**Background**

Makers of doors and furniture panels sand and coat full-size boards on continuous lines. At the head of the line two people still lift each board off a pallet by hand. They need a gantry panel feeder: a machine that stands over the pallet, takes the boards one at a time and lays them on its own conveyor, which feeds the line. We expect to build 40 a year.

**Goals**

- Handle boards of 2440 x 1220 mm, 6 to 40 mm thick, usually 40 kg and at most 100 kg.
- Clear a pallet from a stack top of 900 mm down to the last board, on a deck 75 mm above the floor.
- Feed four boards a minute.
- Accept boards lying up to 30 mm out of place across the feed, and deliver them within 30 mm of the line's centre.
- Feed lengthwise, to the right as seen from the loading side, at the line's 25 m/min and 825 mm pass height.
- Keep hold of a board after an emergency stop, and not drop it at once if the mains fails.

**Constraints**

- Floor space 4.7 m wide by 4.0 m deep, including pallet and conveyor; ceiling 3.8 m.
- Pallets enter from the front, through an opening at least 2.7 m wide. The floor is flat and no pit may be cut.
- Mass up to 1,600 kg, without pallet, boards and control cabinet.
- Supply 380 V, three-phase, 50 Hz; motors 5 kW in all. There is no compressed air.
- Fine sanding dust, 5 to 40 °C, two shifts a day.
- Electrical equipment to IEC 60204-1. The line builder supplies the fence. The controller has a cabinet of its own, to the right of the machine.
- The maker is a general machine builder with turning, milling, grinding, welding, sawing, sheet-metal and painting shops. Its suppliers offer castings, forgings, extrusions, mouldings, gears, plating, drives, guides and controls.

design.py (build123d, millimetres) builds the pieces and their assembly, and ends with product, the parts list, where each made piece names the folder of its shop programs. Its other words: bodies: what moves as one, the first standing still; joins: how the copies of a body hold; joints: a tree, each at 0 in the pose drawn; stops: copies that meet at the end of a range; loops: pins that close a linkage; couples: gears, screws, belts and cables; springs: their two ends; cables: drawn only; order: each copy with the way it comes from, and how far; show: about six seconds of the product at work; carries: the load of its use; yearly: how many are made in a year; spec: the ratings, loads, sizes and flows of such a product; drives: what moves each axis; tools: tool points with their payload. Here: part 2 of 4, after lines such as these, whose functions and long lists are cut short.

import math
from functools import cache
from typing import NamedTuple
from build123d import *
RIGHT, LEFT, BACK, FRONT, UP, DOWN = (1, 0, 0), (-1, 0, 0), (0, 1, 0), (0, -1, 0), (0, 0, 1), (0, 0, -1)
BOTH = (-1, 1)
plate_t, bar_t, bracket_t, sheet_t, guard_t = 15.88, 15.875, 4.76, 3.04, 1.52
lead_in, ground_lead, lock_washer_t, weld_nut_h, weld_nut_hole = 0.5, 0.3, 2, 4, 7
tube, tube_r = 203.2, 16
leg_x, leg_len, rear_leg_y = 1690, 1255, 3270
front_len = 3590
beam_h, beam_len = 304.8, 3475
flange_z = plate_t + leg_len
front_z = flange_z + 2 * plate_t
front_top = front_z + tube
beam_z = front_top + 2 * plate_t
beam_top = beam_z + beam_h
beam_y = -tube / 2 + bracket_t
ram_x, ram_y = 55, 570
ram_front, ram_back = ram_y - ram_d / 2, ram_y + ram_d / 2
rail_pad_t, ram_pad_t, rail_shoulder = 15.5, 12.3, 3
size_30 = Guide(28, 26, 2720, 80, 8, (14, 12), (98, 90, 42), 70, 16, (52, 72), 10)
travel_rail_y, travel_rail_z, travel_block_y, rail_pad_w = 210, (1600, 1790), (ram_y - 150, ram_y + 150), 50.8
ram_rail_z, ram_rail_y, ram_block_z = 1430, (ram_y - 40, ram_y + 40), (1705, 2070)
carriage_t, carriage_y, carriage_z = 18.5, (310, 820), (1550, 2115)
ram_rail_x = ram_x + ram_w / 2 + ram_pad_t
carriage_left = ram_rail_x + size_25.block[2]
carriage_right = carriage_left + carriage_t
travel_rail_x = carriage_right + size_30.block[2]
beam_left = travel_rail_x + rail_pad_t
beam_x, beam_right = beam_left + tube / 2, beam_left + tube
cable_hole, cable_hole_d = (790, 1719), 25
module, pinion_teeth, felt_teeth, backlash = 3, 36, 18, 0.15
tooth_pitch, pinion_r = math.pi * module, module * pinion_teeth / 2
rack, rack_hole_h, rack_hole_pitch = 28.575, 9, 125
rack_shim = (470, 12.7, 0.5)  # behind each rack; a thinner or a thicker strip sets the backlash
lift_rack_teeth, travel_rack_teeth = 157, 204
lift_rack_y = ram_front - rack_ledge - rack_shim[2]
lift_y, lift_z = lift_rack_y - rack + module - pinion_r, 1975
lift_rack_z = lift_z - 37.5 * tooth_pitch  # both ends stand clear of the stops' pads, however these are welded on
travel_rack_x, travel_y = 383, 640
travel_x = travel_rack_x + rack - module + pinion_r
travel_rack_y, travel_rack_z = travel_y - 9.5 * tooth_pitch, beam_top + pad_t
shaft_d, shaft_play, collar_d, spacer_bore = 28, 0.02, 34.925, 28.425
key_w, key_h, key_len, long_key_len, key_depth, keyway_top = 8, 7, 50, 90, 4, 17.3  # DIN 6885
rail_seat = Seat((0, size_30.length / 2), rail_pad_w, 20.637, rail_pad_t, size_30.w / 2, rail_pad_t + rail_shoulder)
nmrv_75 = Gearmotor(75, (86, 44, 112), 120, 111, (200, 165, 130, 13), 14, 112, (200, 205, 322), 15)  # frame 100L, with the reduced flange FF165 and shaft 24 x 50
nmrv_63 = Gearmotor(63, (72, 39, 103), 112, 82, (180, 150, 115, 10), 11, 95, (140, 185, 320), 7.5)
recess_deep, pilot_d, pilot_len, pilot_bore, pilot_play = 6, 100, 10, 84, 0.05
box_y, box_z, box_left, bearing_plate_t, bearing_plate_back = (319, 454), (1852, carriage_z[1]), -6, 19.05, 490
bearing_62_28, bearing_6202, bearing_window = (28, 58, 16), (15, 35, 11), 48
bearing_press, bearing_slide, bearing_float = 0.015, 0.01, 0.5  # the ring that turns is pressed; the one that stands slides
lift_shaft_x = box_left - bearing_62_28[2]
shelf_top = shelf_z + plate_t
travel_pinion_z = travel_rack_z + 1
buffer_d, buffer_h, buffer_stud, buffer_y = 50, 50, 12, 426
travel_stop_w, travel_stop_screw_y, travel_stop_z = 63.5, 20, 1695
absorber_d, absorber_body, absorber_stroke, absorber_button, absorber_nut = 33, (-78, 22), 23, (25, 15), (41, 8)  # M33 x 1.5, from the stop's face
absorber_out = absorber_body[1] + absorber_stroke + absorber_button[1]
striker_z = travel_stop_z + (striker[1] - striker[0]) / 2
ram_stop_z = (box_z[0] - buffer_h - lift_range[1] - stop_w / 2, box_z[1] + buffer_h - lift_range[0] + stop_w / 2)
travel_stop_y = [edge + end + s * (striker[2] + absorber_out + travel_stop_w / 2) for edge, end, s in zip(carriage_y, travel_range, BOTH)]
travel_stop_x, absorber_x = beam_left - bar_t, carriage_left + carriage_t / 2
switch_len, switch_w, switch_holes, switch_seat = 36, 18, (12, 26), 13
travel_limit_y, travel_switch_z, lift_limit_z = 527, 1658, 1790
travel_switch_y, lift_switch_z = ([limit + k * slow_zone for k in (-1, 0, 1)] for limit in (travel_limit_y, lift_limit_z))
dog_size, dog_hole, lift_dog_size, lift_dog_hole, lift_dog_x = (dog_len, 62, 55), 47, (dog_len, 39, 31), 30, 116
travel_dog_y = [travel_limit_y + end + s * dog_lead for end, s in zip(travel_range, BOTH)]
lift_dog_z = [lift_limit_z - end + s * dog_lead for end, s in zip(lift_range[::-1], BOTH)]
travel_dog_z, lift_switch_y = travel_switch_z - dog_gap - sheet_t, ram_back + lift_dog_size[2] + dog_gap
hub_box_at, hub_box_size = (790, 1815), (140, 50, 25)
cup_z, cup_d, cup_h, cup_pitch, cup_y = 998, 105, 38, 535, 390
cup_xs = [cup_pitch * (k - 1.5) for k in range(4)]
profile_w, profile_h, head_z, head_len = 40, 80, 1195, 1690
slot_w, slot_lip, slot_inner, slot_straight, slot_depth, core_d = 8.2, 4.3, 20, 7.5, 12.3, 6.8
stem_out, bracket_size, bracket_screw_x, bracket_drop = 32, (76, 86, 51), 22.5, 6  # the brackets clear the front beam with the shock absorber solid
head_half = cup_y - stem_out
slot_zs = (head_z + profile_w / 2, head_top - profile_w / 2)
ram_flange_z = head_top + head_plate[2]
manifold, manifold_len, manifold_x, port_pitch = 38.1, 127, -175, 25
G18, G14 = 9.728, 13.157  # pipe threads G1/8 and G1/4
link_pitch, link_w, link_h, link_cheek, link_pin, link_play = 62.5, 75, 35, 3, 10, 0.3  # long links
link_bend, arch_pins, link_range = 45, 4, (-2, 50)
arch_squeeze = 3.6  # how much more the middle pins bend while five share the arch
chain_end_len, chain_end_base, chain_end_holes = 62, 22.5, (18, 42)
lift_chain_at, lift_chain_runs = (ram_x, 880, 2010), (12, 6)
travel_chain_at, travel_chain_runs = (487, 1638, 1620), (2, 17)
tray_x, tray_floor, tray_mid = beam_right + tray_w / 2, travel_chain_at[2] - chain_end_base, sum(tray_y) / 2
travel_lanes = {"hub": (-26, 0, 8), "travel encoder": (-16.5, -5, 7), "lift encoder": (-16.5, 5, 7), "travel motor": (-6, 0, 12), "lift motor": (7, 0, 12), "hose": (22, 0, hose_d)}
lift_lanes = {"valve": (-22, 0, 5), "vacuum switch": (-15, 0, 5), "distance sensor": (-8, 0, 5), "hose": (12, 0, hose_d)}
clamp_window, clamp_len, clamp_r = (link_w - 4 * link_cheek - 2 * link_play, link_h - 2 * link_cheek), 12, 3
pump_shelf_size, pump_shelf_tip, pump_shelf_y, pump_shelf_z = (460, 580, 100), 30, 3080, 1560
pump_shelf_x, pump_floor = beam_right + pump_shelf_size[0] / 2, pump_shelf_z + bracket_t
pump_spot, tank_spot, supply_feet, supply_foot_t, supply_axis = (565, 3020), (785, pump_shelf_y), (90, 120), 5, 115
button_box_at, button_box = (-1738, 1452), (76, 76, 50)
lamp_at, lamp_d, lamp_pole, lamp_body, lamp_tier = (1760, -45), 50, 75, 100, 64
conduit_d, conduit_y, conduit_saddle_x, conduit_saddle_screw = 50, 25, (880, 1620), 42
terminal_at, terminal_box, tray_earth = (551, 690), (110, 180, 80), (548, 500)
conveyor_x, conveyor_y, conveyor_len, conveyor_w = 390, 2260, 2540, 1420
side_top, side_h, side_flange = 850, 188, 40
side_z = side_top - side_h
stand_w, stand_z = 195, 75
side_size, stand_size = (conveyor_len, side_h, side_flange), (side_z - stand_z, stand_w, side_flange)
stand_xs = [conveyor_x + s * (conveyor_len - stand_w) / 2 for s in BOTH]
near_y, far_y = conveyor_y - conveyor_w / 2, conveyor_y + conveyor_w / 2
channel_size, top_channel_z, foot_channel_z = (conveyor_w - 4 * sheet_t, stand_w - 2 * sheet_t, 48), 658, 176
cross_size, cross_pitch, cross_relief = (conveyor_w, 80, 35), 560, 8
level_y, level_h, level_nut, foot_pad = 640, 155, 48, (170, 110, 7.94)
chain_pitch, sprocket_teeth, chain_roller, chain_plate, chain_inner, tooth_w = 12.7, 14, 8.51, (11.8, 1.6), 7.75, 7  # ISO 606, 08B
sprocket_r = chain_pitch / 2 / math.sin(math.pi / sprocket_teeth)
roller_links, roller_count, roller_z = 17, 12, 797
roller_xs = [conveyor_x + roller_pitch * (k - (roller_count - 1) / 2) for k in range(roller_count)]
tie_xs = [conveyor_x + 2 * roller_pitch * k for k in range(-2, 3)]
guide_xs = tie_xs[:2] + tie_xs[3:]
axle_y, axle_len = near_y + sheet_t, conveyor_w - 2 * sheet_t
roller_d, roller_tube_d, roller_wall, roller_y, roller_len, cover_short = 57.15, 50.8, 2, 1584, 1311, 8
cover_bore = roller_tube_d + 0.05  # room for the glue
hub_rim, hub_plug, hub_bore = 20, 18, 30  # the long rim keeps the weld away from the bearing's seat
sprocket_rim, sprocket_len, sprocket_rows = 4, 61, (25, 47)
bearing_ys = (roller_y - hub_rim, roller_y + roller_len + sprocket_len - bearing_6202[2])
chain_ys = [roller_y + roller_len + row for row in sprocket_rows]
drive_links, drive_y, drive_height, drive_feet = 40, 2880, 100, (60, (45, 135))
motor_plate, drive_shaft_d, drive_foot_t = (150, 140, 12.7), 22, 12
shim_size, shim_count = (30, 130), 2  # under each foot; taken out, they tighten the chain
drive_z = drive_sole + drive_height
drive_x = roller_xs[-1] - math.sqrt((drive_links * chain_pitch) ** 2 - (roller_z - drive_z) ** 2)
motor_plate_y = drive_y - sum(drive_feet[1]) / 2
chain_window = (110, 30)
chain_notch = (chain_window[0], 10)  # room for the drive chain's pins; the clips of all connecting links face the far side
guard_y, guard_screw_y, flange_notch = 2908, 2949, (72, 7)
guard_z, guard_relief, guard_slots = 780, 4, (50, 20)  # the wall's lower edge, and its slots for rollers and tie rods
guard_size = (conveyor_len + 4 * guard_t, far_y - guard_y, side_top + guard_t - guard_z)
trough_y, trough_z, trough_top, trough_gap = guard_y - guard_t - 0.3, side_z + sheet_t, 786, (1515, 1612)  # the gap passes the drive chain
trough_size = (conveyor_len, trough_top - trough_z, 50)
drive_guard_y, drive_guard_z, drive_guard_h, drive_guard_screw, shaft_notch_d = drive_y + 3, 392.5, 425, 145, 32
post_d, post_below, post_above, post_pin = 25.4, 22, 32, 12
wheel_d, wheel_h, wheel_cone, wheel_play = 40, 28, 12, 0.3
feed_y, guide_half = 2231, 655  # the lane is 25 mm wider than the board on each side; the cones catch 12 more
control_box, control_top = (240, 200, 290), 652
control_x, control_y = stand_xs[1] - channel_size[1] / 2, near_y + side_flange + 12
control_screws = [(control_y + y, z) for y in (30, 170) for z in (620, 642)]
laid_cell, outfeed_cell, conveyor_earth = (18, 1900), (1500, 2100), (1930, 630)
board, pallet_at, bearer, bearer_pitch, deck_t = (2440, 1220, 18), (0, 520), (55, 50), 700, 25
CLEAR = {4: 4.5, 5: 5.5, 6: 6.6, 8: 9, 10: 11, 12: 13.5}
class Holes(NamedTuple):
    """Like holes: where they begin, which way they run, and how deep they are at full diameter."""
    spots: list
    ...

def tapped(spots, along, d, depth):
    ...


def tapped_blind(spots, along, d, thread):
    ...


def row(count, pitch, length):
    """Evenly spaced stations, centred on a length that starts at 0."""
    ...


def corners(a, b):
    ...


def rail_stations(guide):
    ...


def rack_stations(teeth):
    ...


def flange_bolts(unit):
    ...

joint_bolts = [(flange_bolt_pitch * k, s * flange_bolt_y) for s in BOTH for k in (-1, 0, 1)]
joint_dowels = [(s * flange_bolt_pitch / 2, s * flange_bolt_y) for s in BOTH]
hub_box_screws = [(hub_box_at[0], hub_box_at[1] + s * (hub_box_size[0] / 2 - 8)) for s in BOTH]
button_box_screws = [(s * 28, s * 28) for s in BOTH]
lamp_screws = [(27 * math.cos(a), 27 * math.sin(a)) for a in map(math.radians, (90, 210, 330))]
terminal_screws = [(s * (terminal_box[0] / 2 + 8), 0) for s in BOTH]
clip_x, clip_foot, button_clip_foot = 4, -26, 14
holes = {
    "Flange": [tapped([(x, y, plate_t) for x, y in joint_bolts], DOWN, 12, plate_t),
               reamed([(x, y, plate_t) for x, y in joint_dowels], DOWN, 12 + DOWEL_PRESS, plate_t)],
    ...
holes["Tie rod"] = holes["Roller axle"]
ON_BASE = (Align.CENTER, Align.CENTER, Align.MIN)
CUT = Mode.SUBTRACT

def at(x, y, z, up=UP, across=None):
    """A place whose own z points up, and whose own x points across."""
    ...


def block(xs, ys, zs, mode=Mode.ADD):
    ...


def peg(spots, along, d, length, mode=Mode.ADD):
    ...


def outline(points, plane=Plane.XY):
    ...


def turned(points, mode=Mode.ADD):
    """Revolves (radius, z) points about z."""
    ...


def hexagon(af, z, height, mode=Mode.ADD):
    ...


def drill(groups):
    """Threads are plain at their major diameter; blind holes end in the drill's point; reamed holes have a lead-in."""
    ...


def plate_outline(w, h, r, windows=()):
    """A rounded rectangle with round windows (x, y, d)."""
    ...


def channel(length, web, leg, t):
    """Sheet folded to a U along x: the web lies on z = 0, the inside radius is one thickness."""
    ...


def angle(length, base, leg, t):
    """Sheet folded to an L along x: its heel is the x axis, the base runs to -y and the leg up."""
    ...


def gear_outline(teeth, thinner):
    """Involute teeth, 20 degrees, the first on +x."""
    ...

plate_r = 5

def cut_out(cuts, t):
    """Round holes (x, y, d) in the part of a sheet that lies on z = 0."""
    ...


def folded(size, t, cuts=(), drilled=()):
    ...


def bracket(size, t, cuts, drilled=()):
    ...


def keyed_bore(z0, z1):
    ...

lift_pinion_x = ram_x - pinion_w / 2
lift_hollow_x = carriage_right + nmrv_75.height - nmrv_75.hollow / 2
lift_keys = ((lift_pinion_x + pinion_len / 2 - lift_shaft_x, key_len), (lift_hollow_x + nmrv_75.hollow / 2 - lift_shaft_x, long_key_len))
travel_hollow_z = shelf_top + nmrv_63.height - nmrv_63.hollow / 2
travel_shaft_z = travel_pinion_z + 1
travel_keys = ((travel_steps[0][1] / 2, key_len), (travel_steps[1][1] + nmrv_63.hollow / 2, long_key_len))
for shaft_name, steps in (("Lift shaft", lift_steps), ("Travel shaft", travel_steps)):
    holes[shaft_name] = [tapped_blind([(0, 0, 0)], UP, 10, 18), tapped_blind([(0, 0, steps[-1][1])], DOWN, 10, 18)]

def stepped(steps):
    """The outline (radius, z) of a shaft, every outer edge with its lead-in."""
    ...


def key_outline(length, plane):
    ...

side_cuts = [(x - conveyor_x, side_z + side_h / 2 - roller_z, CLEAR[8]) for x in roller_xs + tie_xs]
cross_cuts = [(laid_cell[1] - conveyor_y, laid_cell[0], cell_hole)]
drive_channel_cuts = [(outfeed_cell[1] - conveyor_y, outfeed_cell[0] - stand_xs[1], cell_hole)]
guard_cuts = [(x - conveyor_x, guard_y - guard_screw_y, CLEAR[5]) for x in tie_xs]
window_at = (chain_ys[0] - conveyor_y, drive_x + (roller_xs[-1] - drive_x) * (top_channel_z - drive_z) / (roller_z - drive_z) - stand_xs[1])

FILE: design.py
chain_notch_x = conveyor_x - stand_xs[1] - window_at[1]


def notched_side(xs, drilled=()):
    w, deep = flange_notch
    with BuildPart() as side:
        add(folded(side_size, sheet_t, side_cuts, drilled))
        for x in xs:
            block((x - conveyor_x - w / 2, x - conveyor_x + w / 2), (-side_h / 2, deep - side_h / 2), (0, side_flange), CUT)
    return side.part


@cache
def make_near_side():
    """Notches in its top flange make room for the guide wheels."""
    return notched_side(guide_xs)


@cache
def make_far_side():
    """Notches in its top flange, under the guard, let any one roller be lifted out; one in its lower flange passes the drive chain."""
    w, deep = chain_notch
    with BuildPart() as side:
        add(notched_side(roller_xs, holes["Far side"]))
        block((chain_notch_x - w / 2, chain_notch_x + w / 2), (0, side_h / 2), (side_flange - deep, side_flange), CUT)
    return side.part


@cache
def make_foot_pad():
    """Leads a levelling foot's load into the flanges of its channel."""
    with BuildPart() as plate:
        extrude(plate_outline(*foot_pad[:2], plate_r), foot_pad[2])
    return plate.part


@cache
def make_conveyor_leg():
    return folded(stand_size, sheet_t)


@cache
def make_drive_leg():
    return folded(stand_size, sheet_t, drilled=holes["Drive leg"])


@cache
def make_stand_channel():
    return folded(channel_size, sheet_t)


@cache
def make_drive_channel():
    with BuildPart() as sheet:
        channel(*channel_size, sheet_t)
        with BuildSketch():
            with Locations(window_at):
                RectangleRounded(chain_window[1], chain_window[0], plate_r)
        extrude(amount=sheet_t, mode=CUT)
        cut_out(drive_channel_cuts, sheet_t)
        drill(holes["Drive channel"])
    return sheet.part


cross_tab = cross_size[1] - 4 * sheet_t - 2


@cache
def make_cross_channel():
    """Its ends are closed by tabs, folded clear of the long flanges."""
    length, web, high = cross_size
    with BuildPart() as ends:
        channel(cross_tab, length, high, sheet_t)
    with BuildPart() as sheet:
        channel(length - 2 * cross_relief, web, high, sheet_t)
        add(ends.part, rotation=(0, 0, 90))
        cut_out(cross_cuts, sheet_t)
    return sheet.part


guard_notches = [(x - conveyor_x, d) for xs, d in zip((roller_xs, tie_xs), guard_slots) for x in xs]
guard_axis, guard_tab = side_top + guard_t - roller_z, side_h


@cache
def make_chain_guard():
    """With the trough and the far side it closes a case round the chains: its wall drops over the rollers, and its tabs shut both ends."""
    length, top, wall = guard_size
    with BuildPart() as ends:
        channel(top - guard_relief, length, guard_tab, guard_t)
    with BuildPart() as guard:
        angle(length - 2 * guard_relief, top, wall, guard_t)
        with Locations((0, -(top + guard_relief) / 2)):
            add(ends.part, rotation=(0, 0, 90))
        with BuildSketch(Plane.XZ):
            for x, d in guard_notches:
                with Locations((x, guard_axis + wall / 2)):
                    SlotCenterToCenter(wall, d, rotation=90)
        extrude(amount=guard_t, mode=CUT)
        cut_out(guard_cuts, guard_t)
    return guard.part


trough_notches = [(x - conveyor_x, trough_z - roller_z, guard_slots[0]) for x in roller_xs]


@cache
def make_chain_trough():
    """The floor and the lower wall of the chains' case, welded into the far side."""
    with BuildPart() as trough:
        angle(*trough_size, guard_t)
        cut_out(trough_notches, guard_t)
        block([x - conveyor_x for x in trough_gap], (-guard_relief, 0), (0, trough_size[2]), CUT)
    return trough.part


drive_guard_cuts = [(s * drive_guard_screw, drive_guard_y - guard_screw_y, CLEAR[5]) for s in BOTH]


def drive_guard_sizes(side):
    """The half on this side (-1 or 1) of the motor's shaft: its sizes, and where the shaft passes."""
    reach = stand_w / 2 + guard_t + side * (stand_xs[1] - drive_x) - 0.5
    return (drive_guard_h, guard_screw_y + 12 - drive_guard_y, reach), side * (drive_guard_z - drive_z)


def drive_guard(side):
    """Screwed to a flange of the leg; the two halves close the leg round the drive chain."""
    size, shaft = drive_guard_sizes(side)
    with BuildPart() as guard:
        add(bracket(size, guard_t, drive_guard_cuts))
        peg([(shaft, 0, size[2])], FRONT, shaft_notch_d, guard_t, CUT)
    return guard.part


@cache
def make_left_drive_guard():
    return drive_guard(-1)


@cache
def make_right_drive_guard():
    return drive_guard(1)


@cache
def make_motor_shim():
    """Its slots open toward -x, so it draws out from under the loosened screws."""
    with BuildPart() as shim:
        with BuildSketch():
            RectangleRounded(*shim_size, 3)
            with Locations(*[(-shim_size[0] / 2, drive_y - y - motor_plate_y) for y in drive_feet[1]]):
                SlotCenterToCenter(shim_size[0], CLEAR[8], mode=CUT)
        extrude(amount=guard_t)
    return shim.part


motor_plate_t = motor_plate[2]


@cache
def make_motor_plate():
    with BuildPart() as plate:
        extrude(plate_outline(*motor_plate[:2], plate_r), motor_plate_t)
        drill(holes["Motor plate"])
    return plate.part


def pipe(outer, inner, length):
    with BuildPart() as body:
        Cylinder(outer / 2, length, align=ON_BASE)
        Hole(inner / 2)
    return body.part


@cache
def make_roller_tube():
    return pipe(roller_tube_d, roller_tube_d - 2 * roller_wall, roller_len)


@cache
def make_roller_cover():
    return pipe(roller_d, cover_bore, roller_len - 2 * cover_short)


plug_r = roller_tube_d / 2 - roller_wall - 0.1
hub_seat_r = (bearing_6202[1] - bearing_press) / 2
hub_outside = [(roller_tube_d / 2, 0), (roller_tube_d / 2, hub_rim), (plug_r, hub_rim), (plug_r, hub_rim + hub_plug - 1), (plug_r - 1, hub_rim + hub_plug)]
hub_inside = [(hub_seat_r + lead_in, 0), (hub_seat_r, lead_in), (hub_seat_r, bearing_6202[2]), (hub_bore / 2, bearing_6202[2]), (hub_bore / 2, hub_rim + hub_plug)]


@cache
def make_roller_hub():
    with BuildPart() as hub:
        turned(hub_outside + hub_inside[::-1])
    return hub.part


axle_seat_d = bearing_6202[0] - bearing_slide
shoulder_play = 0.3  # a tube that is sawn short doesn't load the bearings
axle_seats = ((0, bearing_ys[0] + bearing_6202[2] + shoulder_play - axle_y), (bearing_ys[1] - shoulder_play - axle_y, axle_len))


@cache
def make_roller_axle():
    with BuildPart() as axle:
        Cylinder(axle_seat_d / 2, axle_len, align=ON_BASE)
        chamfer(axle.edges().filter_by(GeomType.CIRCLE), ground_lead)
        peg([(0, 0, axle_seats[0][1])], UP, bar_t, axle_seats[1][0] - axle_seats[0][1])
        drill(holes["Roller axle"])
    return axle.part


@cache
def make_tie_rod():
    with BuildPart() as rod:
        Cylinder(bar_t / 2, axle_len, align=ON_BASE)
        drill(holes["Tie rod"])
    return rod.part


post_top = post_above + wheel_h + wheel_play
post_steps = [(post_d, post_below + post_above), (post_pin - 0.1, post_below + post_top)]
post_ends = [Holes([(0, 0, -post_below)], UP, 8, post_below - 2, thread=post_below - 6, blind=True), tapped_blind([(0, 0, post_top)], DOWN, 8, 18)]


@cache
def make_guide_post():
    """Slides on a tie rod to suit the board's width; a set screw from below holds it."""
    with BuildPart() as post:
        turned([(0, -post_below), *[(r, z - post_below) for r, z in stepped(post_steps)], (0, post_top)])
        drill(post_ends + holes["Guide post"])
    return post.part


wheel_points = [(wheel_d / 2 - lead_in, 0), (wheel_d / 2, lead_in), (wheel_d / 2, wheel_h - wheel_cone), (wheel_d / 2 - wheel_cone, wheel_h)]


@cache
def make_guide_wheel():
    with BuildPart() as wheel:
        turned([(post_pin / 2, 0), *wheel_points, (post_pin / 2, wheel_h)])
    return wheel.part


# ---------------------------------------------------------------- bought: guides and drives


def rail_section(guide, play=0):
    w, h = guide.w / 2 + play, guide.h
    side = [(w, 0), (w, 0.3 * h), (w - 3, 0.42 * h), (w - 3, 0.62 * h), (w, 0.74 * h), (w, h - 2 + play), (w - 2, h + play)]
    return outline(side + [(-y, z) for y, z in side[::-1]], Plane.YZ)


@cache
def make_rail(guide):
    with BuildPart() as rail:
        extrude(rail_section(guide), guide.length, dir=RIGHT)
        with Locations(*[(x, 0, guide.h) for x in rail_stations(guide)]):
            CounterBoreHole(CLEAR[guide.screw] / 2, guide.sink[0] / 2, guide.sink[1], guide.h)
    return rail.part


def block_holes(guide):
    return [tapped([(x, y, guide.block[2]) for x, y in corners(guide.holes[0] / 2, guide.holes[1] / 2)], DOWN, guide.tap, guide.flange)]


@cache
def make_block(guide):
    length, width, top = guide.block
    with BuildPart() as carriage:
        block((-length / 2, length / 2), (-guide.w, guide.w), (6, top - 1))
        block((-guide.steel / 2, guide.steel / 2), (-width / 2, width / 2), (top - guide.flange, top))
        extrude(rail_section(guide, 0.04), length, both=True, mode=CUT)
        drill(block_holes(guide))
    return carriage.part


hollow_d, worm_d, worm_journal, motor_shaft_d, running = 45, 36, 30, 24, 0.04


def worm_place(unit):
    """The motor's flange face on its gearbox: z along the worm, x toward the terminal box."""
    return at(-unit.centres, unit.input, unit.height, BACK, UP)


@cache
def make_gearbox(unit):
    """Output axis z, flange face on z = 0."""
    half, beyond, width = unit.body
    front, low, high = -unit.centres - beyond, unit.height - width / 2, unit.height + width / 2
    worm = (-unit.centres, 0, unit.height)
    with BuildPart() as case:
        with BuildSketch(Plane.XY.offset(low + 9)):
            with Locations(((front + 3 + half) / 2, 0)):
                RectangleRounded(half - front - 3, 2 * half, 14)
        extrude(amount=width - 13)
        for y, z in corners(half - 24, width / 2 - 18):  # foot pads
            block((front, front + 20), (y - 18, y + 18), (unit.height + z - 9, unit.height + z + 9))
        for y in range(-30, 31, 15):  # cooling ribs
            block((front + 10, -unit.centres + 14), (y - 2, y + 2), (low, high))
        peg([(front + 4, half - 45, unit.height)], LEFT, 22, 9)  # oil plug
        peg([(0, 0, 0)], UP, unit.flange[0], unit.flange[3])
        peg([(0, 0, 0)], UP, unit.flange[2] - 24, low)  # the neck leaves room for a spanner
        peg([(0, 0, low)], UP, unit.flange[2], width)
        peg([(-unit.centres, -half - 4, unit.height)], BACK, 74, half + unit.input)
        peg([(-unit.centres, unit.input - 12, unit.height)], BACK, unit.motor[0], 12)
        peg([(0, 0, 0)], UP, unit.flange[2], recess_deep, CUT)
        peg([(0, 0, 0)], UP, 80, low, CUT)
        peg([(0, 0, low)], UP, hollow_d + 2 * running, width, CUT)
        peg([(0, 0, unit.height - 25)], UP, 2 * unit.centres - worm_d + 10, 50, CUT)
        peg([(worm[0], -45, worm[2])], BACK, worm_d + 16, 90, CUT)
        peg([(worm[0], 8 - half, worm[2])], BACK, worm_journal + 2 * running, half + unit.input, CUT)
        peg([(x, y, 0) for x, y in flange_bolts(unit)], UP, unit.bolt_hole, unit.flange[3], CUT)
    return case.part


@cache
def make_worm_wheel(unit):
    low = unit.height - unit.hollow / 2
    with BuildPart() as wheel:
        peg([(0, 0, low)], UP, hollow_d, unit.hollow)
        peg([(0, 0, unit.height - 25 + running)], UP, 60, 50 - 2 * running)
        peg([(0, 0, unit.height - 14)], UP, 2 * unit.centres - worm_d - 1, 28)
        keyed_bore(low, low + unit.hollow)
    return wheel.part


@cache
def make_worm(unit):
    with BuildPart() as worm:
        peg([(0, 0, -2)], DOWN, worm_journal, unit.input + unit.body[0] - 12)
        peg([(0, 0, 45 - running - unit.input)], DOWN, worm_d, 90 - 2 * running)
        peg([(0, 0, 0)], DOWN, motor_shaft_d, 50, CUT)
    return worm.part


def fins(d, z0, z1):
    """A finned motor case along z."""
    with BuildSketch(Plane.XY.offset(z0)) as section:
        Circle(d / 2 - 16)
        with PolarLocations(d / 2 - 10, 28):
            Rectangle(20, 5)
    extrude(section.sketch, z1 - z0)


def cowl(d, z0, z1):
    """A pressed fan cowl with a round shoulder, and slots in its end."""
    r = d / 2
    with BuildSketch(Plane.XZ) as section:
        with Locations((0, z0)):
            RectangleRounded(d, 2 * (z1 - z0), 28)
            RectangleRounded(d - 3, 2 * (z1 - z0) - 3, 26.5, mode=CUT)
            Rectangle(r, z1 - z0, align=Align.MIN, mode=Mode.INTERSECT)
    revolve(section.sketch, Axis.Z)
    with BuildSketch(Plane.XY.offset(z1)) as slots:
        with PolarLocations(0.45 * r, 18):
            Rectangle(0.42 * r, 5)
    extrude(slots.sketch, -2, mode=CUT)


def motor_stations(unit):
    """Along the motor: its rear shield, the end of the brake, the end of the encoder."""
    length = unit.motor[2]
    return length - 88, length - 48, length - 28


def motor_glands(unit):
    """Where the power and the encoder cable enter the terminal box."""
    return [(unit.motor[1] / 2 + 22, s * 24, 82) for s in BOTH]


@cache
def make_motor_stator(unit):
    flange, d, length = unit.motor
    shield = motor_stations(unit)[0]
    with BuildPart() as motor:
        turned([(0, 0), (flange / 2, 0), (flange / 2, 13), (flange / 2 - 32, 15), (flange / 2 - 30, 42), (d / 2 - 12, 54), (d / 2 - 12, 66), (0, 66)])
        fins(d, 66, length - 72)
        for x, y in corners(*[(flange / 2 - 16) * math.sqrt(0.5)] * 2):  # flange bolts
            with Locations((x, y)):
                Cylinder(8, 21, align=ON_BASE)
        block((d / 2 - 20, d / 2 + 40), (-46, 46), (104, 196))  # terminal box and its lid
        block((d / 2 + 36, d / 2 + 48), (-50, 50), (100, 200))
        peg(motor_glands(unit), UP, 24, 24)
        peg([(0, 0, 0)], UP, motor_shaft_d + 2 * running, length, CUT)
        peg([(0, 0, 60)], UP, d / 2 + 1, shield - 72, CUT)
        peg([(0, 0, shield)], UP, d - 44, length, CUT)
    return motor.part


@cache
def make_motor_rotor(unit):
    _, d, length = unit.motor
    shield, _, encoder = motor_stations(unit)
    with BuildPart() as rotor:
        peg([(0, 0, -50)], UP, motor_shaft_d, length + 42)
        peg([(0, 0, 60 + running)], UP, d / 2, shield - 72 - 2 * running)
        peg([(0, 0, encoder + 15)], UP, 0.62 * d, 3)  # fan
        with Locations((0, 0, encoder + 3)):
            with PolarLocations(0.2 * d, 8):
                Box(0.2 * d, 3, 13, align=ON_BASE)
    return rotor.part


@cache
def make_motor_brake(unit):
    shield, brake, _ = motor_stations(unit)
    with BuildPart() as body:
        turned([(15, shield), (0.33 * unit.motor[1], shield), (0.33 * unit.motor[1], brake), (15, brake)])
    return body.part


@cache
def make_motor_encoder(unit):
    _, brake, encoder = motor_stations(unit)
    with BuildPart() as body:
        turned([(12.5, brake), (29, brake), (29, encoder), (12.5, encoder)])
    return body.part


@cache
def make_fan_cowl(unit):
    with BuildPart() as cover:
        cowl(unit.motor[1] - 6, unit.motor[2] - 72, unit.motor[2])
    return cover.part


felt_axle_len, felt_w = lift_pinion_x - box_left + 1, 30


@cache
def make_felt_pinion():
    with BuildPart() as gear:
        extrude(gear_outline(felt_teeth, 0.8), felt_w)
        Hole(6.05)
    return gear.part


@cache
def make_felt_axle():
    with BuildPart() as axle:
        peg([(0, 0, 0)], DOWN, 10, 15)
        hexagon(24, 0, 12)
        peg([(0, 0, 0)], UP, 24, felt_axle_len - 0.1)
        peg([(0, 0, 0)], UP, 12, felt_axle_len + felt_w + 1)
        peg([(0, 0, felt_axle_len + felt_w + 0.1)], UP, 30, 3)
    return axle.part


@cache
def make_key(length):
    with BuildPart() as key:
        extrude(key_outline(length, Plane.XY), key_h)
    return key.part


@cache
def make_rack_shim():
    with BuildPart() as strip:
        Box(*rack_shim, align=ON_BASE)
    return strip.part


@cache
def make_shock_absorber():
    with BuildPart() as absorber:
        peg([(0, 0, absorber_body[0])], UP, absorber_d, absorber_body[1] - absorber_body[0])
        chamfer(absorber.edges().filter_by(GeomType.CIRCLE), 1)
        peg([(0, 0, absorber_body[1])], UP, 10, absorber_stroke)
        peg([(0, 0, absorber_out)], DOWN, *absorber_button)
    return absorber.part


@cache
def make_buffer():
    with BuildPart() as buffer:
        Cylinder(buffer_d / 2, buffer_h, align=ON_BASE)
        fillet(buffer.edges().sort_by(Axis.Z)[-1], 6)
        peg([(0, 0, 0)], DOWN, 10, buffer_stud)
    return buffer.part


sprocket_boss = 2 * sprocket_r - chain_plate[0]
drive_shaft_len, drive_gland = 48, (0, 100, -303)


def sprocket_row(z):
    with BuildSketch(Plane.XY.offset(z - tooth_w / 2)) as teeth:
        Circle(sprocket_r + 2.4)
        with PolarLocations(sprocket_r, sprocket_teeth):
            Circle(chain_roller / 2 + 0.1, mode=CUT)
            Polygon((-1.5, -3.9), (3, -5.6), (3, 5.6), (-1.5, 3.9), align=None, mode=CUT)
    extrude(teeth.sketch, tooth_w)


@cache
def make_sprocket_head():
    """Two rows of teeth on a plug for the roller tube, with the seat of its bearing."""
    seat = sprocket_len - bearing_6202[2]
    with BuildPart() as head:
        turned([(0, -hub_plug), (plug_r - 1, -hub_plug), (plug_r, 1 - hub_plug), (plug_r, 0), (roller_tube_d / 2, 0), (roller_tube_d / 2, sprocket_rim),
                (sprocket_boss / 2, sprocket_rim), (sprocket_boss / 2, sprocket_len), (0, sprocket_len)])
        for z in sprocket_rows:
            sprocket_row(z)
        turned([(0, -hub_plug), (hub_bore / 2, -hub_plug), (hub_bore / 2, seat), (hub_seat_r, seat), (hub_seat_r, sprocket_len - lead_in),
                (hub_seat_r + lead_in, sprocket_len), (0, sprocket_len)], CUT)
    return head.part


drive_sprocket_set = [tapped([(sprocket_boss / 2, 0, -18)], LEFT, 6, sprocket_boss / 2 - drive_shaft_d / 2)]


@cache
def make_drive_sprocket():
    with BuildPart() as wheel:
        peg([(0, 0, -26)], UP, sprocket_boss, 34)
        sprocket_row(0)
        Hole(drive_shaft_d / 2 + 0.01)
        block((0, drive_shaft_d / 2 + 2.8), (-3.01, 3.01), (-26, 8), CUT)
        drill(drive_sprocket_set)
    return wheel.part


@cache
def make_roller_chain(pitches):
    """A loop round two sprockets on the x axis; its link plates are drawn as bands."""
    span, (high, thick) = pitches * chain_pitch, chain_plate
    with BuildPart() as chain:
        with BuildSketch(Plane.XY.offset(chain_inner / 2), Plane.XY.offset(-chain_inner / 2 - thick)):
            with Locations((span / 2, 0)):
                SlotCenterToCenter(span, 2 * sprocket_r + high)
                SlotCenterToCenter(span, 2 * sprocket_r - high, mode=CUT)
        extrude(amount=thick)
        peg([(k * chain_pitch, s * sprocket_r, -chain_inner / 2) for k in range(2, pitches - 1) for s in BOTH], UP, chain_roller, chain_inner)
    return chain.part


@cache
def make_conveyor_motor():
    """Shaft along +z from z = 0, feet toward -y."""
    sole = -drive_height
    with BuildPart() as motor:
        turned([(0, 0), (40, 0), (46, -14), (46, -140), (70, -150), (70, -175), (0, -175)])
        block((-48, 48), (sole, 30), (-150, -25))
        block((-motor_plate[0] / 2, motor_plate[0] / 2), (sole, sole + drive_foot_t), (-155, -25))
        fins(165, -290, -175)
        with BuildPart(mode=Mode.PRIVATE) as cover:
            cowl(160, 290, 350)
        add(cover.part, rotation=(180, 0, 0))
        block((-38, 38), (60, 118), (-285, -220))
        peg([drive_gland], UP, 22, 18)
        peg([(0, 0, 0)], DOWN, drive_shaft_d + 2 * running, 30, CUT)
        peg([(0, 0, -30)], DOWN, 70, 20, CUT)
        peg([(s * drive_feet[0], sole, -z) for s in BOTH for z in drive_feet[1]], BACK, CLEAR[8], drive_foot_t, CUT)
    return motor.part


@cache
def make_conveyor_shaft():
    with BuildPart() as shaft:
        peg([(0, 0, -31)], UP, drive_shaft_d, 31 + drive_shaft_len)
        peg([(0, 0, -30 - running)], DOWN, 66, 20 - 2 * running)
        block((0, drive_shaft_d / 2 + 2.5), (-3, 3), (14, drive_shaft_len - 3))  # key 6 x 6, DIN 6885
    return shaft.part


# ---------------------------------------------------------------- bought: cable chains


def cheeks(pin_end, y, toward):
    """The two cheeks at one end of a link: inner ones with pins, or outer ones with eyes."""
    outer = link_w / 2 - pin_end * (link_cheek + link_play)
    for s in BOTH:
        peg([(s * outer, y, 0)], (-s, 0, 0), link_h, link_cheek)
        block((s * outer, s * (outer - link_cheek)), (y, y + toward * link_pitch / 2), (-link_h / 2, link_h / 2))
        if pin_end:
            peg([(s * outer, y, 0)], (s, 0, 0), link_pin, link_cheek + link_play)
        else:
            peg([(s * outer, y, 0)], (-s, 0, 0), link_pin + link_play, link_cheek, CUT)


def side_walls(ys, bottom=-link_h / 2):
    for s in BOTH:
        block((s * link_w / 2, s * (link_w / 2 - 2 * link_cheek - link_play)), ys, (bottom, link_h / 2))


link_clear = link_h / 2 + 2


@cache
def make_chain_link():
    """From its eyes at the origin to its pins on +y; it bends toward +z."""
    inside = link_w / 2 - 2 * link_cheek - link_play
    with BuildPart() as link:
        side_walls((link_clear, link_pitch - link_clear))
        cheeks(False, 0, 1)
        cheeks(True, link_pitch, -1)
        for s in BOTH:
            block((-inside, inside), (13, link_pitch - 13), (s * link_h / 2, s * (link_h / 2 - link_cheek)))
    return link.part


def chain_end(pin_end):
    way = -1 if pin_end else 1
    with BuildPart() as end:
        side_walls((way * link_clear, way * chain_end_len), -chain_end_base)
        cheeks(pin_end, 0, way)
        block((-link_w / 2, link_w / 2), (way * link_clear, way * chain_end_len), (-chain_end_base, -link_h / 2))
        for s in BOTH:  # the frame for the cables' clamp
            block((-link_w / 2, link_w / 2), (way * (chain_end_len - clamp_len), way * chain_end_len), (s * clamp_window[1] / 2, s * link_h / 2))
        peg([(s * chain_end_holes[0], way * chain_end_holes[1], -chain_end_base) for s in BOTH], UP, CLEAR[6], chain_end_base, CUT)
    return end.part


@cache
def make_chain_anchor():
    return chain_end(True)


@cache
def make_chain_driver():
    return chain_end(False)


def cable_clamp(lanes):
    """A strain relief: a slit rubber insert that grips each cable; its rim lies on z = 0."""
    w, h = clamp_window
    with BuildPart() as insert:
        extrude(plate_outline(w + 0.2, h + 0.2, clamp_r, lanes.values()), -clamp_len)
        extrude(plate_outline(w + 6, h + 6, clamp_r, lanes.values()), 2)
    return insert.part


@cache
def make_travel_cable_clamp():
    return cable_clamp(travel_lanes)


@cache
def make_lift_cable_clamp():
    return cable_clamp(lift_lanes)


# ---------------------------------------------------------------- bought: vacuum and electrics

fitting_len, check_len, valve_port, valve_plug, vacuum_switch_len = 22, 38, (0, 48, 30), (-62, 0, 30), 62


@cache
def make_suction_cup():
    """One and a half folds, on a plate with a G1/4 stud."""
    r = cup_d / 2
    with BuildPart() as cup:
        turned([(r - 3, 0), (r, 0), (r - 1, 5), (r - 14, 15), (r - 1, 23), (r - 1, 27), (r - 12, cup_h), (G14 / 2, cup_h), (G14 / 2, cup_h + 8), (3.5, cup_h + 8),
                (3.5, cup_h - 6), (r - 13, cup_h - 6), (r - 6, 25), (r - 20, 15)])
    return cup.part


def push_in(length, af):
    with BuildPart() as fitting:
        peg([(0, 0, 0)], DOWN, G18, 6)
        hexagon(af, 0, length - 14)
        peg([(0, 0, 0)], UP, 12.5, length)
        Hole(3)
        peg([(0, 0, length)], DOWN, 8, 14, CUT)
    return fitting.part


@cache
def make_tube_fitting():
    return push_in(fitting_len, 13)


@cache
def make_flow_check_valve():
    """Shuts off a cup that is uncovered or torn, so that the others keep their vacuum; its float isn't drawn"""
    return push_in(check_len, 14)


@cache
def make_vacuum_valve():
    with BuildPart() as valve:
        peg([(0, 0, 0)], DOWN, G14, 8)
        hexagon(19, 0, 12)
        block((-20, 20), (-22, 22), (12, 50))
        block((valve_plug[0] + 12, -20), (-14, 14), (16, 46))  # coil and its plug
        peg([valve_plug], RIGHT, 14, 13)
        peg([valve_port], FRONT, 18, 27)
        peg([(0, -22, valve_port[2])], FRONT, 16, 18)  # vent filter
        peg([(0, 0, -8)], UP, 8, 8 + valve_port[2], CUT)
        peg([valve_port], FRONT, 10, valve_port[1] + 7, CUT)
    return valve.part


@cache
def make_vacuum_switch():
    with BuildPart() as switch:
        peg([(0, 0, 0)], DOWN, G14, 9)
        hexagon(17, 0, 10)
        peg([(0, 0, 10)], UP, 28, 40)
        peg([(0, 0, 10)], UP, 12, vacuum_switch_len - 10)
    return switch.part


def supply_base():
    for s in BOTH:
        block((-supply_feet[0] - 12, supply_feet[0] + 12), (s * supply_feet[1] - 15, s * supply_feet[1] + 15), (0, supply_foot_t))
        block((-45, 45), (s * supply_feet[1] - 15, s * supply_feet[1] + 15), (0, supply_axis - 50))
    peg([(x, y, 0) for x, y in corners(*supply_feet)], UP, CLEAR[8], supply_foot_t, CUT)


pump_port, pump_gland, tank_port, filter_port = (0, 140, supply_axis + 95), (0, -135, supply_axis + 95), (0, 140, supply_axis + 115), (0, -330, supply_axis)
tank_d, tank_len = 150, 500


@cache
def make_vacuum_pump():
    with BuildPart() as motor:
        fins(155, -30, 150)
        cowl(150, 150, 210)
    with BuildPart() as pump:
        add(motor.part.moved(at(0, 0, supply_axis, FRONT)))
        peg([(0, 30, supply_axis)], BACK, 150, 170)
        supply_base()
        block((-40, 40), (-120, -40), (supply_axis + 50, supply_axis + 115))
        peg([pump_gland], BACK, 22, 16)
        peg([pump_port], DOWN, 24, 30)
    return pump.part


@cache
def make_vacuum_tank():
    with BuildPart() as tank:
        peg([(0, -tank_len / 2, supply_axis)], BACK, tank_d, tank_len)
        fillet(tank.edges().filter_by(GeomType.CIRCLE), 45)
        supply_base()
        peg([tank_port], DOWN, 26, 50)  # check valve
        peg([(0, 3 - tank_len / 2, supply_axis)], BACK, tank_d - 60, tank_len - 6, CUT)
        peg([(0, 40 - tank_len / 2, supply_axis)], BACK, tank_d - 6, tank_len - 80, CUT)
    return tank.part


@cache
def make_vacuum_filter():
    with BuildPart() as bowl:
        peg([filter_port], BACK, 20, -filter_port[1] - tank_len / 2)
        block((-28, 28), (filter_port[1] + 14, filter_port[1] + 70), (supply_axis - 16, supply_axis + 16))
        peg([(0, filter_port[1] + 42, supply_axis)], UP, 52, 85)
    return bowl.part

@cache
def make_proximity_switch():
    """Its head is at the end x = 0; its lead leaves the other."""
    with BuildPart() as switch:
        block((0, switch_len), (-switch_w / 2, switch_w / 2), (0, switch_w))
        with Locations(*[(x, 0, switch_w) for x in switch_holes]):
            CounterBoreHole(CLEAR[4] / 2, 4, switch_w - switch_seat)
    return switch.part


photocell_len = (30, 35)  # thread toward the lens, body toward the plug


@cache
def make_photocell():
    with BuildPart() as cell:
        peg([(0, 0, 0)], DOWN, 18, photocell_len[0])
        hexagon(24, 0, 4)
        peg([(0, 0, 0)], UP, 16, photocell_len[1])
    return cell.part


hub_sockets = [(21 * k, s * 12) for k in (-2, -1, 0, 1, 2) for s in BOTH]


@cache
def make_sensor_hub():
    length, width, high = hub_box_size
    with BuildPart() as hub:
        extrude(plate_outline(length, width, 6), switch_w)
        peg([(x, y, 0) for x, y in hub_sockets], UP, 13, high)
        with Locations(*[(z - hub_box_at[1], 0, switch_w) for _, z in hub_box_screws]):
            CounterBoreHole(CLEAR[4] / 2, 4, switch_w - switch_seat)
    return hub.part


terminal_ways, terminal_pitch, gland_len = 15, 6, 14
terminal_strip = (44, terminal_ways * terminal_pitch + 12, 62)
# Each cable of the box: its place across, the end of the box, its height, its diameter, and its gland's size across flats
terminal_cables = {"control": (-20, -1, 40, 13, 24), "button": (20, -1, 58, 9, 20), "lamp": (20, -1, 22, 6, 15), "hub": (-20, 1, 55, 8, 20)}


def terminal_spot(name, y=terminal_strip[1] / 2):
    """A point on a cable's way from its gland to the strip."""
    x, end, z, *_ = terminal_cables[name]
    return x, end * y, z


@cache
def make_terminal_box():
    """For the 24 V circuits only."""
    w, deep, high = terminal_box
    with BuildPart() as box:
        extrude(plate_outline(w, deep, 6), high)
        block((-w / 2 - 14, w / 2 + 14), (-12, 12), (0, 4))
        for name, (_, end, _, d, af) in terminal_cables.items():
            with BuildSketch(Plane(at(*terminal_spot(name, deep / 2), (0, end, 0)))):
                RegularPolygon(af / 2, 6, major_radius=False)
            extrude(amount=gland_len)
            peg([terminal_spot(name)], (0, end, 0), d + 0.5, deep, CUT)
        block((3 - w / 2, w / 2 - 3), (3 - deep / 2, deep / 2 - 3), (3, high - 3), CUT)
        peg([(x, y, 0) for x, y in terminal_screws], UP, CLEAR[5], 4, CUT)
    return box.part


@cache
def make_terminal_strip():
    """Two-tier terminal blocks between end stops, on a 35 mm top-hat rail, IEC 60715."""
    wide, length, high = terminal_strip
    with BuildPart() as strip:
        block((-17.5, 17.5), (-length / 2, length / 2), (3, 10.5))
        block((-wide / 2, wide / 2), (-length / 2, length / 2), (10.5, high))
        with Locations((0, 0, high)):
            with GridLocations(wide / 2, terminal_pitch, 2, terminal_ways):
                Hole(2, 8)
    return strip.part


lug_t, lug_mouth = 1, (24, 0, 3.5)


@cache
def make_earth_lug():
    with BuildPart() as lug:
        Cylinder(6, lug_t, align=ON_BASE)
        block((0, 14), (-3, 3), (0, lug_t))
        peg([lug_mouth], LEFT, 6.6, 12)
        Hole(3.2)
    return lug.part


@cache
def make_grommet():
    r = cable_hole_d / 2 + 0.1
    with BuildPart() as sleeve:
        turned([(r - 3, 2), (r + 3, 2), (r + 3, 0), (r, 0), (r, -carriage_t), (r - 1, -carriage_t - 2), (r - 3, -carriage_t - 2)])
    return sleeve.part


@cache
def make_profile_cap():
    with BuildPart() as cover:
        extrude(plate_outline(profile_w, profile_h, 2), 3)
        peg([(0, s * profile_w / 2, 0) for s in BOTH], DOWN, core_d + 0.1, 10)
    return cover.part


plug_size, plug_wall, conduit_bore = (240, 150, 90), 3, 43
plug_sockets = {"lift motor": (0, 24), "travel motor": (-48, 24), "pump": (48, 24), "lift encoder": (0, 66), "travel encoder": (-48, 66), "control": (48, 66)}
plug_earth = (-20, 0, 12)


@cache
def make_base_connector():
    """Each cable has a keyed M23 socket of its own: power below the partition, signals above it."""
    length, width, high = plug_size
    x, y = length / 2 - plug_wall, width / 2 - plug_wall
    with BuildPart() as box:
        extrude(plate_outline(length, width, 8), high)
        peg([(-length / 2 - 25, 0, high / 2)], RIGHT, conduit_d + 12, 26)
        peg([(-length / 2 - 25, 0, high / 2)], RIGHT, conduit_bore, 30, CUT)
        block((-x, x), (-y, y), (plug_wall, high - plug_wall), CUT)
        block((30, x), (-y, y), (high / 2 - 1, high / 2 + 1))
        peg([plug_earth], DOWN, 8, plug_earth[2])
        peg([(x, *spot) for spot in plug_sockets.values()], RIGHT, 26, 22)
        peg([(x + 22, *spot) for spot in plug_sockets.values()], LEFT, 20, 14, CUT)
        for across, z in plug_sockets.values():  # polarising keys
            block((x + 8, x + 22), (across - 1, across + 1), (z + 8, z + 11))
    return box.part


button_gland = (20, button_box[1] / 2 + 12, 22)


@cache
def make_button_box():
    w, high, deep = button_box
    with BuildPart() as box:
        extrude(plate_outline(w, high, 7), deep)
        fillet(box.edges().group_by(Axis.Z)[-1], 3)
        peg([button_gland], FRONT, 16, 13)
        with Locations(*[(x, y, deep) for x, y in button_box_screws]):
            CounterBoreHole(CLEAR[4] / 2, 4.5, deep - 8)
    return box.part


@cache
def make_button(d):
    """A mushroom or push button for a 22 mm hole."""
    with BuildPart() as button:
        turned([(0, 0), (15, 0), (15, 8), (d / 2, 10), (d / 2, 16), (d / 2 - 5, 20), (0, 21)])
    return button.part


lamp_gland = (-16, 0, 14)


@cache
def make_lamp_base():
    with BuildPart() as base:
        turned([(0, 0), (33, 0), (33, 4), (15, 4), (15, 22), (11, 26), (11, lamp_pole - 8), (lamp_d / 2, lamp_pole), (lamp_d / 2, lamp_pole + lamp_body), (0, lamp_pole + lamp_body)])
        peg([lamp_gland], RIGHT, 10, 6)
        peg([(x, y, 0) for x, y in lamp_screws], UP, CLEAR[4], 4, CUT)
    return base.part


@cache
def make_lamp_tier(height=lamp_tier):
    with BuildPart() as tier:
        Cylinder(lamp_d / 2, height, align=ON_BASE)
        chamfer(tier.edges().filter_by(GeomType.CIRCLE), 1.5)
    return tier.part


def strap(d, width, feet):
    """A pipe clip along x, over a pipe of that diameter, with a foot at each given y."""
    with BuildPart() as clip:
        with BuildSketch(Plane.YZ):
            SlotCenterToCenter(d, d + 5, rotation=90)
            for y in feet:
                with Locations(((y + math.copysign(8, y)) / 2, 1)):
                    Rectangle(abs(y) + 8, 2)
            SlotCenterToCenter(d, d + 1, rotation=90, mode=CUT)
            Rectangle(4 * d, 2 * d, align=(Align.CENTER, Align.MIN), mode=Mode.INTERSECT)
        extrude(amount=width / 2, both=True)
        peg([(0, y, 0) for y in feet], UP, CLEAR[5], 2, CUT)
    return clip.part


@cache
def make_conduit_saddle():
    return strap(conduit_d, 16, (-conduit_saddle_screw, conduit_saddle_screw))


@cache
def make_hose_clip():
    return strap(28, 14, (clip_foot,))


@cache
def make_cable_clip():
    return strap(9, 10, (button_clip_foot,))


control_threads = [tapped([(0, y - control_y, z - control_top) for y, z in control_screws], LEFT, 5, 8)]
control_glands = [(-x, y, -control_box[2] - 18) for x, y in ((60, 120), (110, 120), (110, 160))]
earth_gland = (-30, control_box[1] + 14, conveyor_earth[1] - control_top)
control_buttons = [(-x, 0, -z) for z in (55, 200) for x in (120, 35)]


@cache
def make_control_box():
    """Its origin is the upper right front corner."""
    w, deep, high = control_box
    with BuildPart() as box:
        block((-w, 0), (0, deep), (-high, 0))
        block((1.5 - w, -1.5), (0, deep - 1.5), (1.5 - high, -1.5), CUT)
        peg(control_threads[0].spots, LEFT, 10, 8)
        peg(control_glands, UP, 22, 19)
        peg([earth_gland], FRONT, 15, 15)
        block((-215, -155), (95, 145), (-high - 25, -high))  # inlet socket
        peg([(-185, 45, -high)], DOWN, 26, 22)  # signal socket, M23
        drill(control_threads)
    return box.part


@cache
def make_control_door():
    w, _, high = control_box
    with BuildPart() as door:
        block((-w, 0), (-10, 0), (-high, 0))
        fillet(door.edges().group_by(Axis.Y)[0], 3)
        block((1.5 - w, -1.5), (-8.5, 0), (1.5 - high, -1.5), CUT)
        peg([(55 - w, -10, -170)], FRONT, 20, 5)  # lock
    return door.part


@cache
def make_inverter():
    with BuildPart() as inverter:
        block((-160, -85), (control_box[1] - 131.5, control_box[1] - 1.5), (-215, -70))
    return inverter.part


@cache
def make_levelling_foot():
    with BuildPart() as pad:
        turned([(0, 0), (40, 0), (40, 6), (14, 22), (8, 22), (8, level_h), (0, level_h)])
        hexagon(22, 22, 10)
    return pad.part


@cache
def make_pallet():
    length, width, _ = board
    with BuildPart() as pallet:
        with GridLocations(bearer_pitch, 0, 4, 1):
            Box(bearer[0], width, bearer[1], align=ON_BASE)
        with Locations((0, 0, bearer[1])):
            with GridLocations(0, (width - 100) / 6, 1, 7):
                Box(length, 100, deck_t, align=ON_BASE)
    return pallet.part


@cache
def make_board():
    with BuildPart() as panel:
        Box(*board, align=ON_BASE)
    return panel.part


# ---------------------------------------------------------------- bought: standard parts

CAP_HEAD = {4: (7, 3), 5: (8.5, 4), 6: (10, 5), 8: (13, 6), 10: (16, 8), 12: (18, 10)}  # diameter, key
BUTTON_HEAD = {5: (9.5, 2.75, 3), 6: (10.5, 3.3, 4), 8: (14, 4.4, 5)}  # diameter, height, key
LOCK_NUT = {5: (8, 4.7, 6.2), 6: (10, 5.2, 7), 8: (13, 6.8, 9.2), 10: (16, 8.4, 11.4), 12: (18, 10.8, 14.4)}  # across flats, hexagon, height
WASHER = {8: (8.4, 16, 1.6), 10: (10.5, 20, 2), 12: (13, 24, 2.5)}
LOCK_WASHER = {8: (8.7, 13.5), 10: (10.7, 16.6)}
slot_nut_t = 6


def shank(d, length):
    return [(0, -length), (d / 2 - 0.6, -length), (d / 2, 0.6 - length), (d / 2, 0)]


@cache
def make_cap_screw(d, length):
    head, key = CAP_HEAD[d]
    with BuildPart() as screw:
        turned([*shank(d, length), (head / 2, 0), (head / 2, 0.9 * d), (head / 2 - 0.1 * d, d), (0, d)])
        hexagon(key, d / 2, d, CUT)
    return screw.part


@cache
def make_button_screw(d, length):
    head, high, key = BUTTON_HEAD[d]
    with BuildPart() as screw:
        turned([*shank(d, length), (head / 2, 0), (head / 2, 0.15 * high), (0.4 * head, 0.65 * high), (0.62 * key, high), (0, high)])
        hexagon(key, 0.4 * high, high, CUT)
    return screw.part


@cache
def make_set_screw(d, length):
    with BuildPart() as screw:
        turned([*shank(d, length), (0, 0)])
        hexagon(d / 2, -d / 2, d, CUT)
    return screw.part


@cache
def make_nut(d, af, high):
    with BuildPart() as nut:
        hexagon(af, 0, high)
        turned([(d / 2, 0), (af / 2, 0), (0.6 * af, 0.06 * af), (0.6 * af, high - 0.06 * af), (af / 2, high), (d / 2, high)], Mode.INTERSECT)
    return nut.part


@cache
def make_lock_nut(d):
    af, hex_h, high = LOCK_NUT[d]
    with BuildPart() as nut:
        add(make_nut(d, af, hex_h))
        turned([(d / 2, hex_h), (0.47 * af, hex_h), (0.4 * af, high), (d / 2, high)])
    return nut.part


@cache
def make_weld_nut():
    """M5, with the collar that centres it in its hole."""
    with BuildPart() as nut:
        hexagon(10, 0, weld_nut_h)
        peg([(0, 0, 0)], DOWN, weld_nut_hole - 0.05, 0.7)
        Hole(2.5)
    return nut.part


@cache
def make_slot_nut():
    """For an 8 mm slot, along x; z = 0 bears under the slot's lips."""
    side = [(slot_inner / 2 - 0.5, 0), (slot_inner / 2 - 0.5, slot_lip - slot_straight), (6, -slot_nut_t)]
    with BuildPart() as nut:
        extrude(outline(side + [(-y, z) for y, z in side[::-1]], Plane.YZ), 10, both=True)
        Hole(4)
    return nut.part


@cache
def make_washer(d):
    bore, outside, thick = WASHER[d]
    return pipe(outside, bore, thick)


@cache
def make_lock_washer(d):
    bore, outside = LOCK_WASHER[d]
    return pipe(outside, bore, lock_washer_t)


@cache
def make_dowel(d, length):
    with BuildPart() as pin:
        Cylinder(d / 2, length, align=ON_BASE)
        chamfer(pin.edges().filter_by(GeomType.CIRCLE), 0.1 * d)
    return pin.part


@cache
def make_bearing_ring(size, outer):
    bore, outside, width = size
    parting = bore + 0.32 * (outside - bore)
    return pipe(outside, parting + 0.1, width) if outer else pipe(parting, bore, width)


# ---------------------------------------------------------------- where each copy stands


def chain_bends(runs, moved):
    """The bend at each pin of a cable chain whose free end has moved so far toward its arch."""
    first = runs[0] + moved / (2 * link_pitch)
    shares = [max(0, min(1, k + 1 - first, first + arch_pins - k)) for k in range(sum(runs) + arch_pins - 1)]
    squeeze = arch_squeeze * 4 * (first % 1) * (1 - first % 1)
    return [share and link_bend * share + squeeze * (1 if share == 1 else -1.5) for share in shares]


def chain_places(start, heading, runs):
    """The anchor, each link, and the driver."""
    spots = [Pos(*start) * Rot(heading, 0, 0)]
    for k, bend in enumerate(chain_bends(runs, 0) + [0]):
        spots.append(spots[-1] * Pos(0, link_pitch if k else 0, 0) * Rot(bend, 0, 0))
    return spots


def on(place, spots, up=UP, across=None):
    return [place * at(*spot, up, across) for spot in spots]


def carriage_screws(spots, side, lift=0):
    """Screws whose heads bear on the carriage plate's LEFT or RIGHT side."""
    return [at((carriage_right if side == RIGHT else carriage_left) + side[0] * lift, y, z, side) for y, z in spots]


travel_chain = chain_places(travel_chain_at, 0, travel_chain_runs)
lift_chain = chain_places(lift_chain_at, 90, lift_chain_runs)
chain_seats = [chain[k] * at(s * chain_end_holes[0], way * chain_end_holes[1], -chain_end_base) for chain in (travel_chain, lift_chain) for k, way in ((0, -1), (-1, 1)) for s in BOTH]
leg_spots = [(-leg_x, 0), (leg_x, 0), (beam_x, rear_leg_y)]
joints_of_frame = [at(-leg_x, 0, flange_z), at(leg_x, 0, flange_z), at(beam_x, rear_leg_y, front_top, UP, BACK), at(beam_x, 0, front_top, UP, BACK)]
travel_rails = [at(travel_rail_x, travel_rail_y, z, LEFT) for z in travel_rail_z]
ram_rails = [at(ram_rail_x, y, ram_rail_z, RIGHT, UP) for y in ram_rail_y]
travel_rack_at = at(travel_rack_x, travel_rack_y, travel_rack_z + rack / 2, RIGHT)
lift_rack_at = at(ram_x, lift_rack_y, lift_rack_z, FRONT, UP)
travel_stops = [at(travel_stop_x, y, travel_stop_z, LEFT, way) for y, way in zip(travel_stop_y, (UP, DOWN))]
ram_stops = [at(ram_x, ram_front - bar_t, z, FRONT) for z in ram_stop_z]
absorbers = [place * at(0, travel_stop_w / 2, travel_stop_x - absorber_x, BACK) for place in travel_stops]
strikers = [at(absorber_x, y, striker_z, way, UP) for y, way in zip(carriage_y, (FRONT, BACK))]
travel_dogs = [at(beam_left, y, travel_dog_z, LEFT) for y in travel_dog_y]
lift_dogs = [at(lift_dog_x, ram_back, z, BACK, UP) for z in lift_dog_z]
lift_gear, travel_gear = at(carriage_right, lift_y, lift_z, RIGHT), at(travel_x, travel_y, shelf_top)
lift_motor, travel_motor = lift_gear * worm_place(nmrv_75), travel_gear * worm_place(nmrv_63)
lift_shaft_at, travel_shaft_at = at(lift_shaft_x, lift_y, lift_z, RIGHT), at(travel_x, travel_y, travel_shaft_z)
pinions = [at(lift_pinion_x, lift_y, lift_z, RIGHT), at(travel_x, travel_y, travel_pinion_z)]
shaft_ends = [at(lift_hollow_x + nmrv_75.hollow, lift_y, lift_z, RIGHT), at(lift_shaft_x, lift_y, lift_z, LEFT),
              at(travel_x, travel_y, travel_hollow_z + nmrv_63.hollow), at(travel_x, travel_y, travel_pinion_z, DOWN)]
keyseats = [[place * at(shaft_d / 2 - key_depth, 0, keys[k][0], RIGHT, UP) for place, keys in ((lift_shaft_at, lift_keys), (travel_shaft_at, travel_keys))] for k in (0, 1)]
key_top = shaft_d / 2 - key_depth + key_h
switches = [at(carriage_right, y, travel_switch_z, RIGHT, UP) for y in travel_switch_y] + [at(carriage_left, lift_switch_y, z, LEFT) for z in lift_switch_z]
sensor_hub = at(carriage_left, *hub_box_at, LEFT, UP)
head = at(ram_x, ram_y, 0)
cups = [(x, s * cup_y, (-1) ** k) for s in BOTH for k, x in enumerate(cup_xs)]  # the third figure is the side of the tube
holders = [head * at(x, y, cup_z + cup_h, UP, (side, 0, 0)) for x, y, side in cups]
slot_xs = [x + s * bracket_screw_x for x in cup_xs for s in BOTH]
manifold_at = head * at(manifold_x, 0, ram_flange_z)
valve_at = manifold_at * at(0, 0, manifold)
button_box_place, lamp_place = at(button_box_at[0], -tube / 2, button_box_at[1], FRONT), at(*lamp_at, front_top)
terminal_place = at(*terminal_at, tray_floor)
pump_at, tank_at = at(*pump_spot, pump_floor), at(*tank_spot, pump_floor)
conveyor_drive = at(drive_x, drive_y, drive_z, BACK, LEFT)
drive_sprocket_at = at(drive_x, chain_ys[0], drive_z, BACK, LEFT)
conveyor_legs = [at(x, y, (stand_z + side_z) / 2, way, UP) for x in stand_xs for y, way in ((near_y, BACK), (far_y, FRONT))]
drive_guards = [at(stand_xs[1] + s * (stand_w / 2 + guard_t), drive_guard_y, drive_guard_z, (-s, 0, 0), (0, 0, -s)) for s in BOTH]
guard_seats = [at(x, guard_screw_y, side_top + guard_t) for x in tie_xs] + [guard * at(x, y, 0, DOWN) for guard in drive_guards for x, y, _ in drive_guard_cuts]
earth_points = [at(*tray_earth, tray_floor, UP, FRONT), at(control_x, *conveyor_earth, LEFT, FRONT)]
level_spots = [(x, conveyor_y + s * level_y) for x in stand_xs for s in BOTH]
guide_spots = [(x, feed_y + s * guide_half) for x in guide_xs for s in BOTH]
control_at = at(control_x, control_y, control_top)
conveyor_cells = [(conveyor_x + cross_pitch + laid_cell[0], laid_cell[1], side_z), (*outfeed_cell, top_channel_z)]
foot_pad_z = foot_channel_z - sheet_t - foot_pad[2]


def along_rollers(y, xs=roller_xs):
    return [at(x, y, roller_z, BACK) for x in xs]


def at_cups(z, up=UP):
    return on(head, [(x, y, z) for x, y, _ in cups], up)


def on_head_rails(xs, out):
    return [head * at(x, s * (head_half + out), z, (0, s, 0)) for s in BOTH for z in slot_zs for x in xs]


def on_rack(place, teeth):
    return on(place, [(x, rack / 2, rack_hole_h) for x in rack_stations(teeth)], BACK)


def behind_rack(place, teeth, count):
    return on(place, [(x, (rack_shim[1] - rack) / 2, -rack_shim[2]) for x in row(count, rack_shim[0] + 5, teeth * tooth_pitch)])


def chain_clamps(chain):
    return [chain[0] * at(0, -chain_end_len, 0, FRONT), chain[-1] * at(0, chain_end_len, 0, BACK)]


places = {
    # frame
    "Foot plate": [at(x, y, 0) for x, y in leg_spots],
    "Front leg": [at(x, y, plate_t) for x, y in leg_spots[:2]],
    "Rear leg": [at(*leg_spots[2], plate_t)],
    "Flange": joints_of_frame,
    "Beam pad": [joint * at(0, 0, plate_t) for joint in joints_of_frame],
    "Joint dowel": [p for joint in joints_of_frame for p in on(joint, [(x, y, 1) for x, y in joint_dowels])],
    "Joint screw": [p for joint in joints_of_frame for p in on(joint, [(x, y, 2 * plate_t) for x, y in joint_bolts])],
    "Front beam": [at(0, 0, front_z)],
    "Front beam cap": [at(s * front_len / 2, 0, front_z + tube / 2, (s, 0, 0)) for s in BOTH],
    "Travel beam": [at(beam_x, beam_y, beam_z)],
    "Travel beam cap": [at(beam_x, beam_y, beam_z + beam_h / 2, FRONT), at(beam_x, beam_y + beam_len, beam_z + beam_h / 2, BACK)],
    "Rail pad": [rail * at(x, 0, -rail_pad_t) for x in rail_seat.ends for rail in travel_rails],
    "Rack pad": [at(travel_rack_x + rack_hole_h, travel_rack_y, beam_top, UP, BACK)],
    "Stop pad": [place * at(0, 0, -bar_t) for place in ram_stops],
    "Travel stop pad": [place * at(0, 0, -bar_t) for place in travel_stops],
    "Chain tray": [at(tray_x, tray_mid, tray_floor - sheet_t, UP, BACK)],
    "Pump shelf": [at(pump_shelf_x, pump_shelf_y, pump_shelf_z)],
    "Travel rail": travel_rails,
    "Travel rail screw": [p for rail in travel_rails for p in on(rail, [(x, 0, size_30.h - size_30.sink[1]) for x in rail_stations(size_30)])],
    "Travel rack": [travel_rack_at],
    "Lift rack": [lift_rack_at],
    "Travel rack screw": on_rack(travel_rack_at, travel_rack_teeth),
    "Lift rack screw": on_rack(lift_rack_at, lift_rack_teeth),
    "Rack shim": behind_rack(travel_rack_at, travel_rack_teeth, 4) + behind_rack(lift_rack_at, lift_rack_teeth, 3),
    "Travel stop": travel_stops,
    "Travel stop screw": [p for place in travel_stops for p in on(place, holes["Travel stop"][0].spots)],
    "Shock absorber": absorbers,
    "Absorber nut": absorbers,
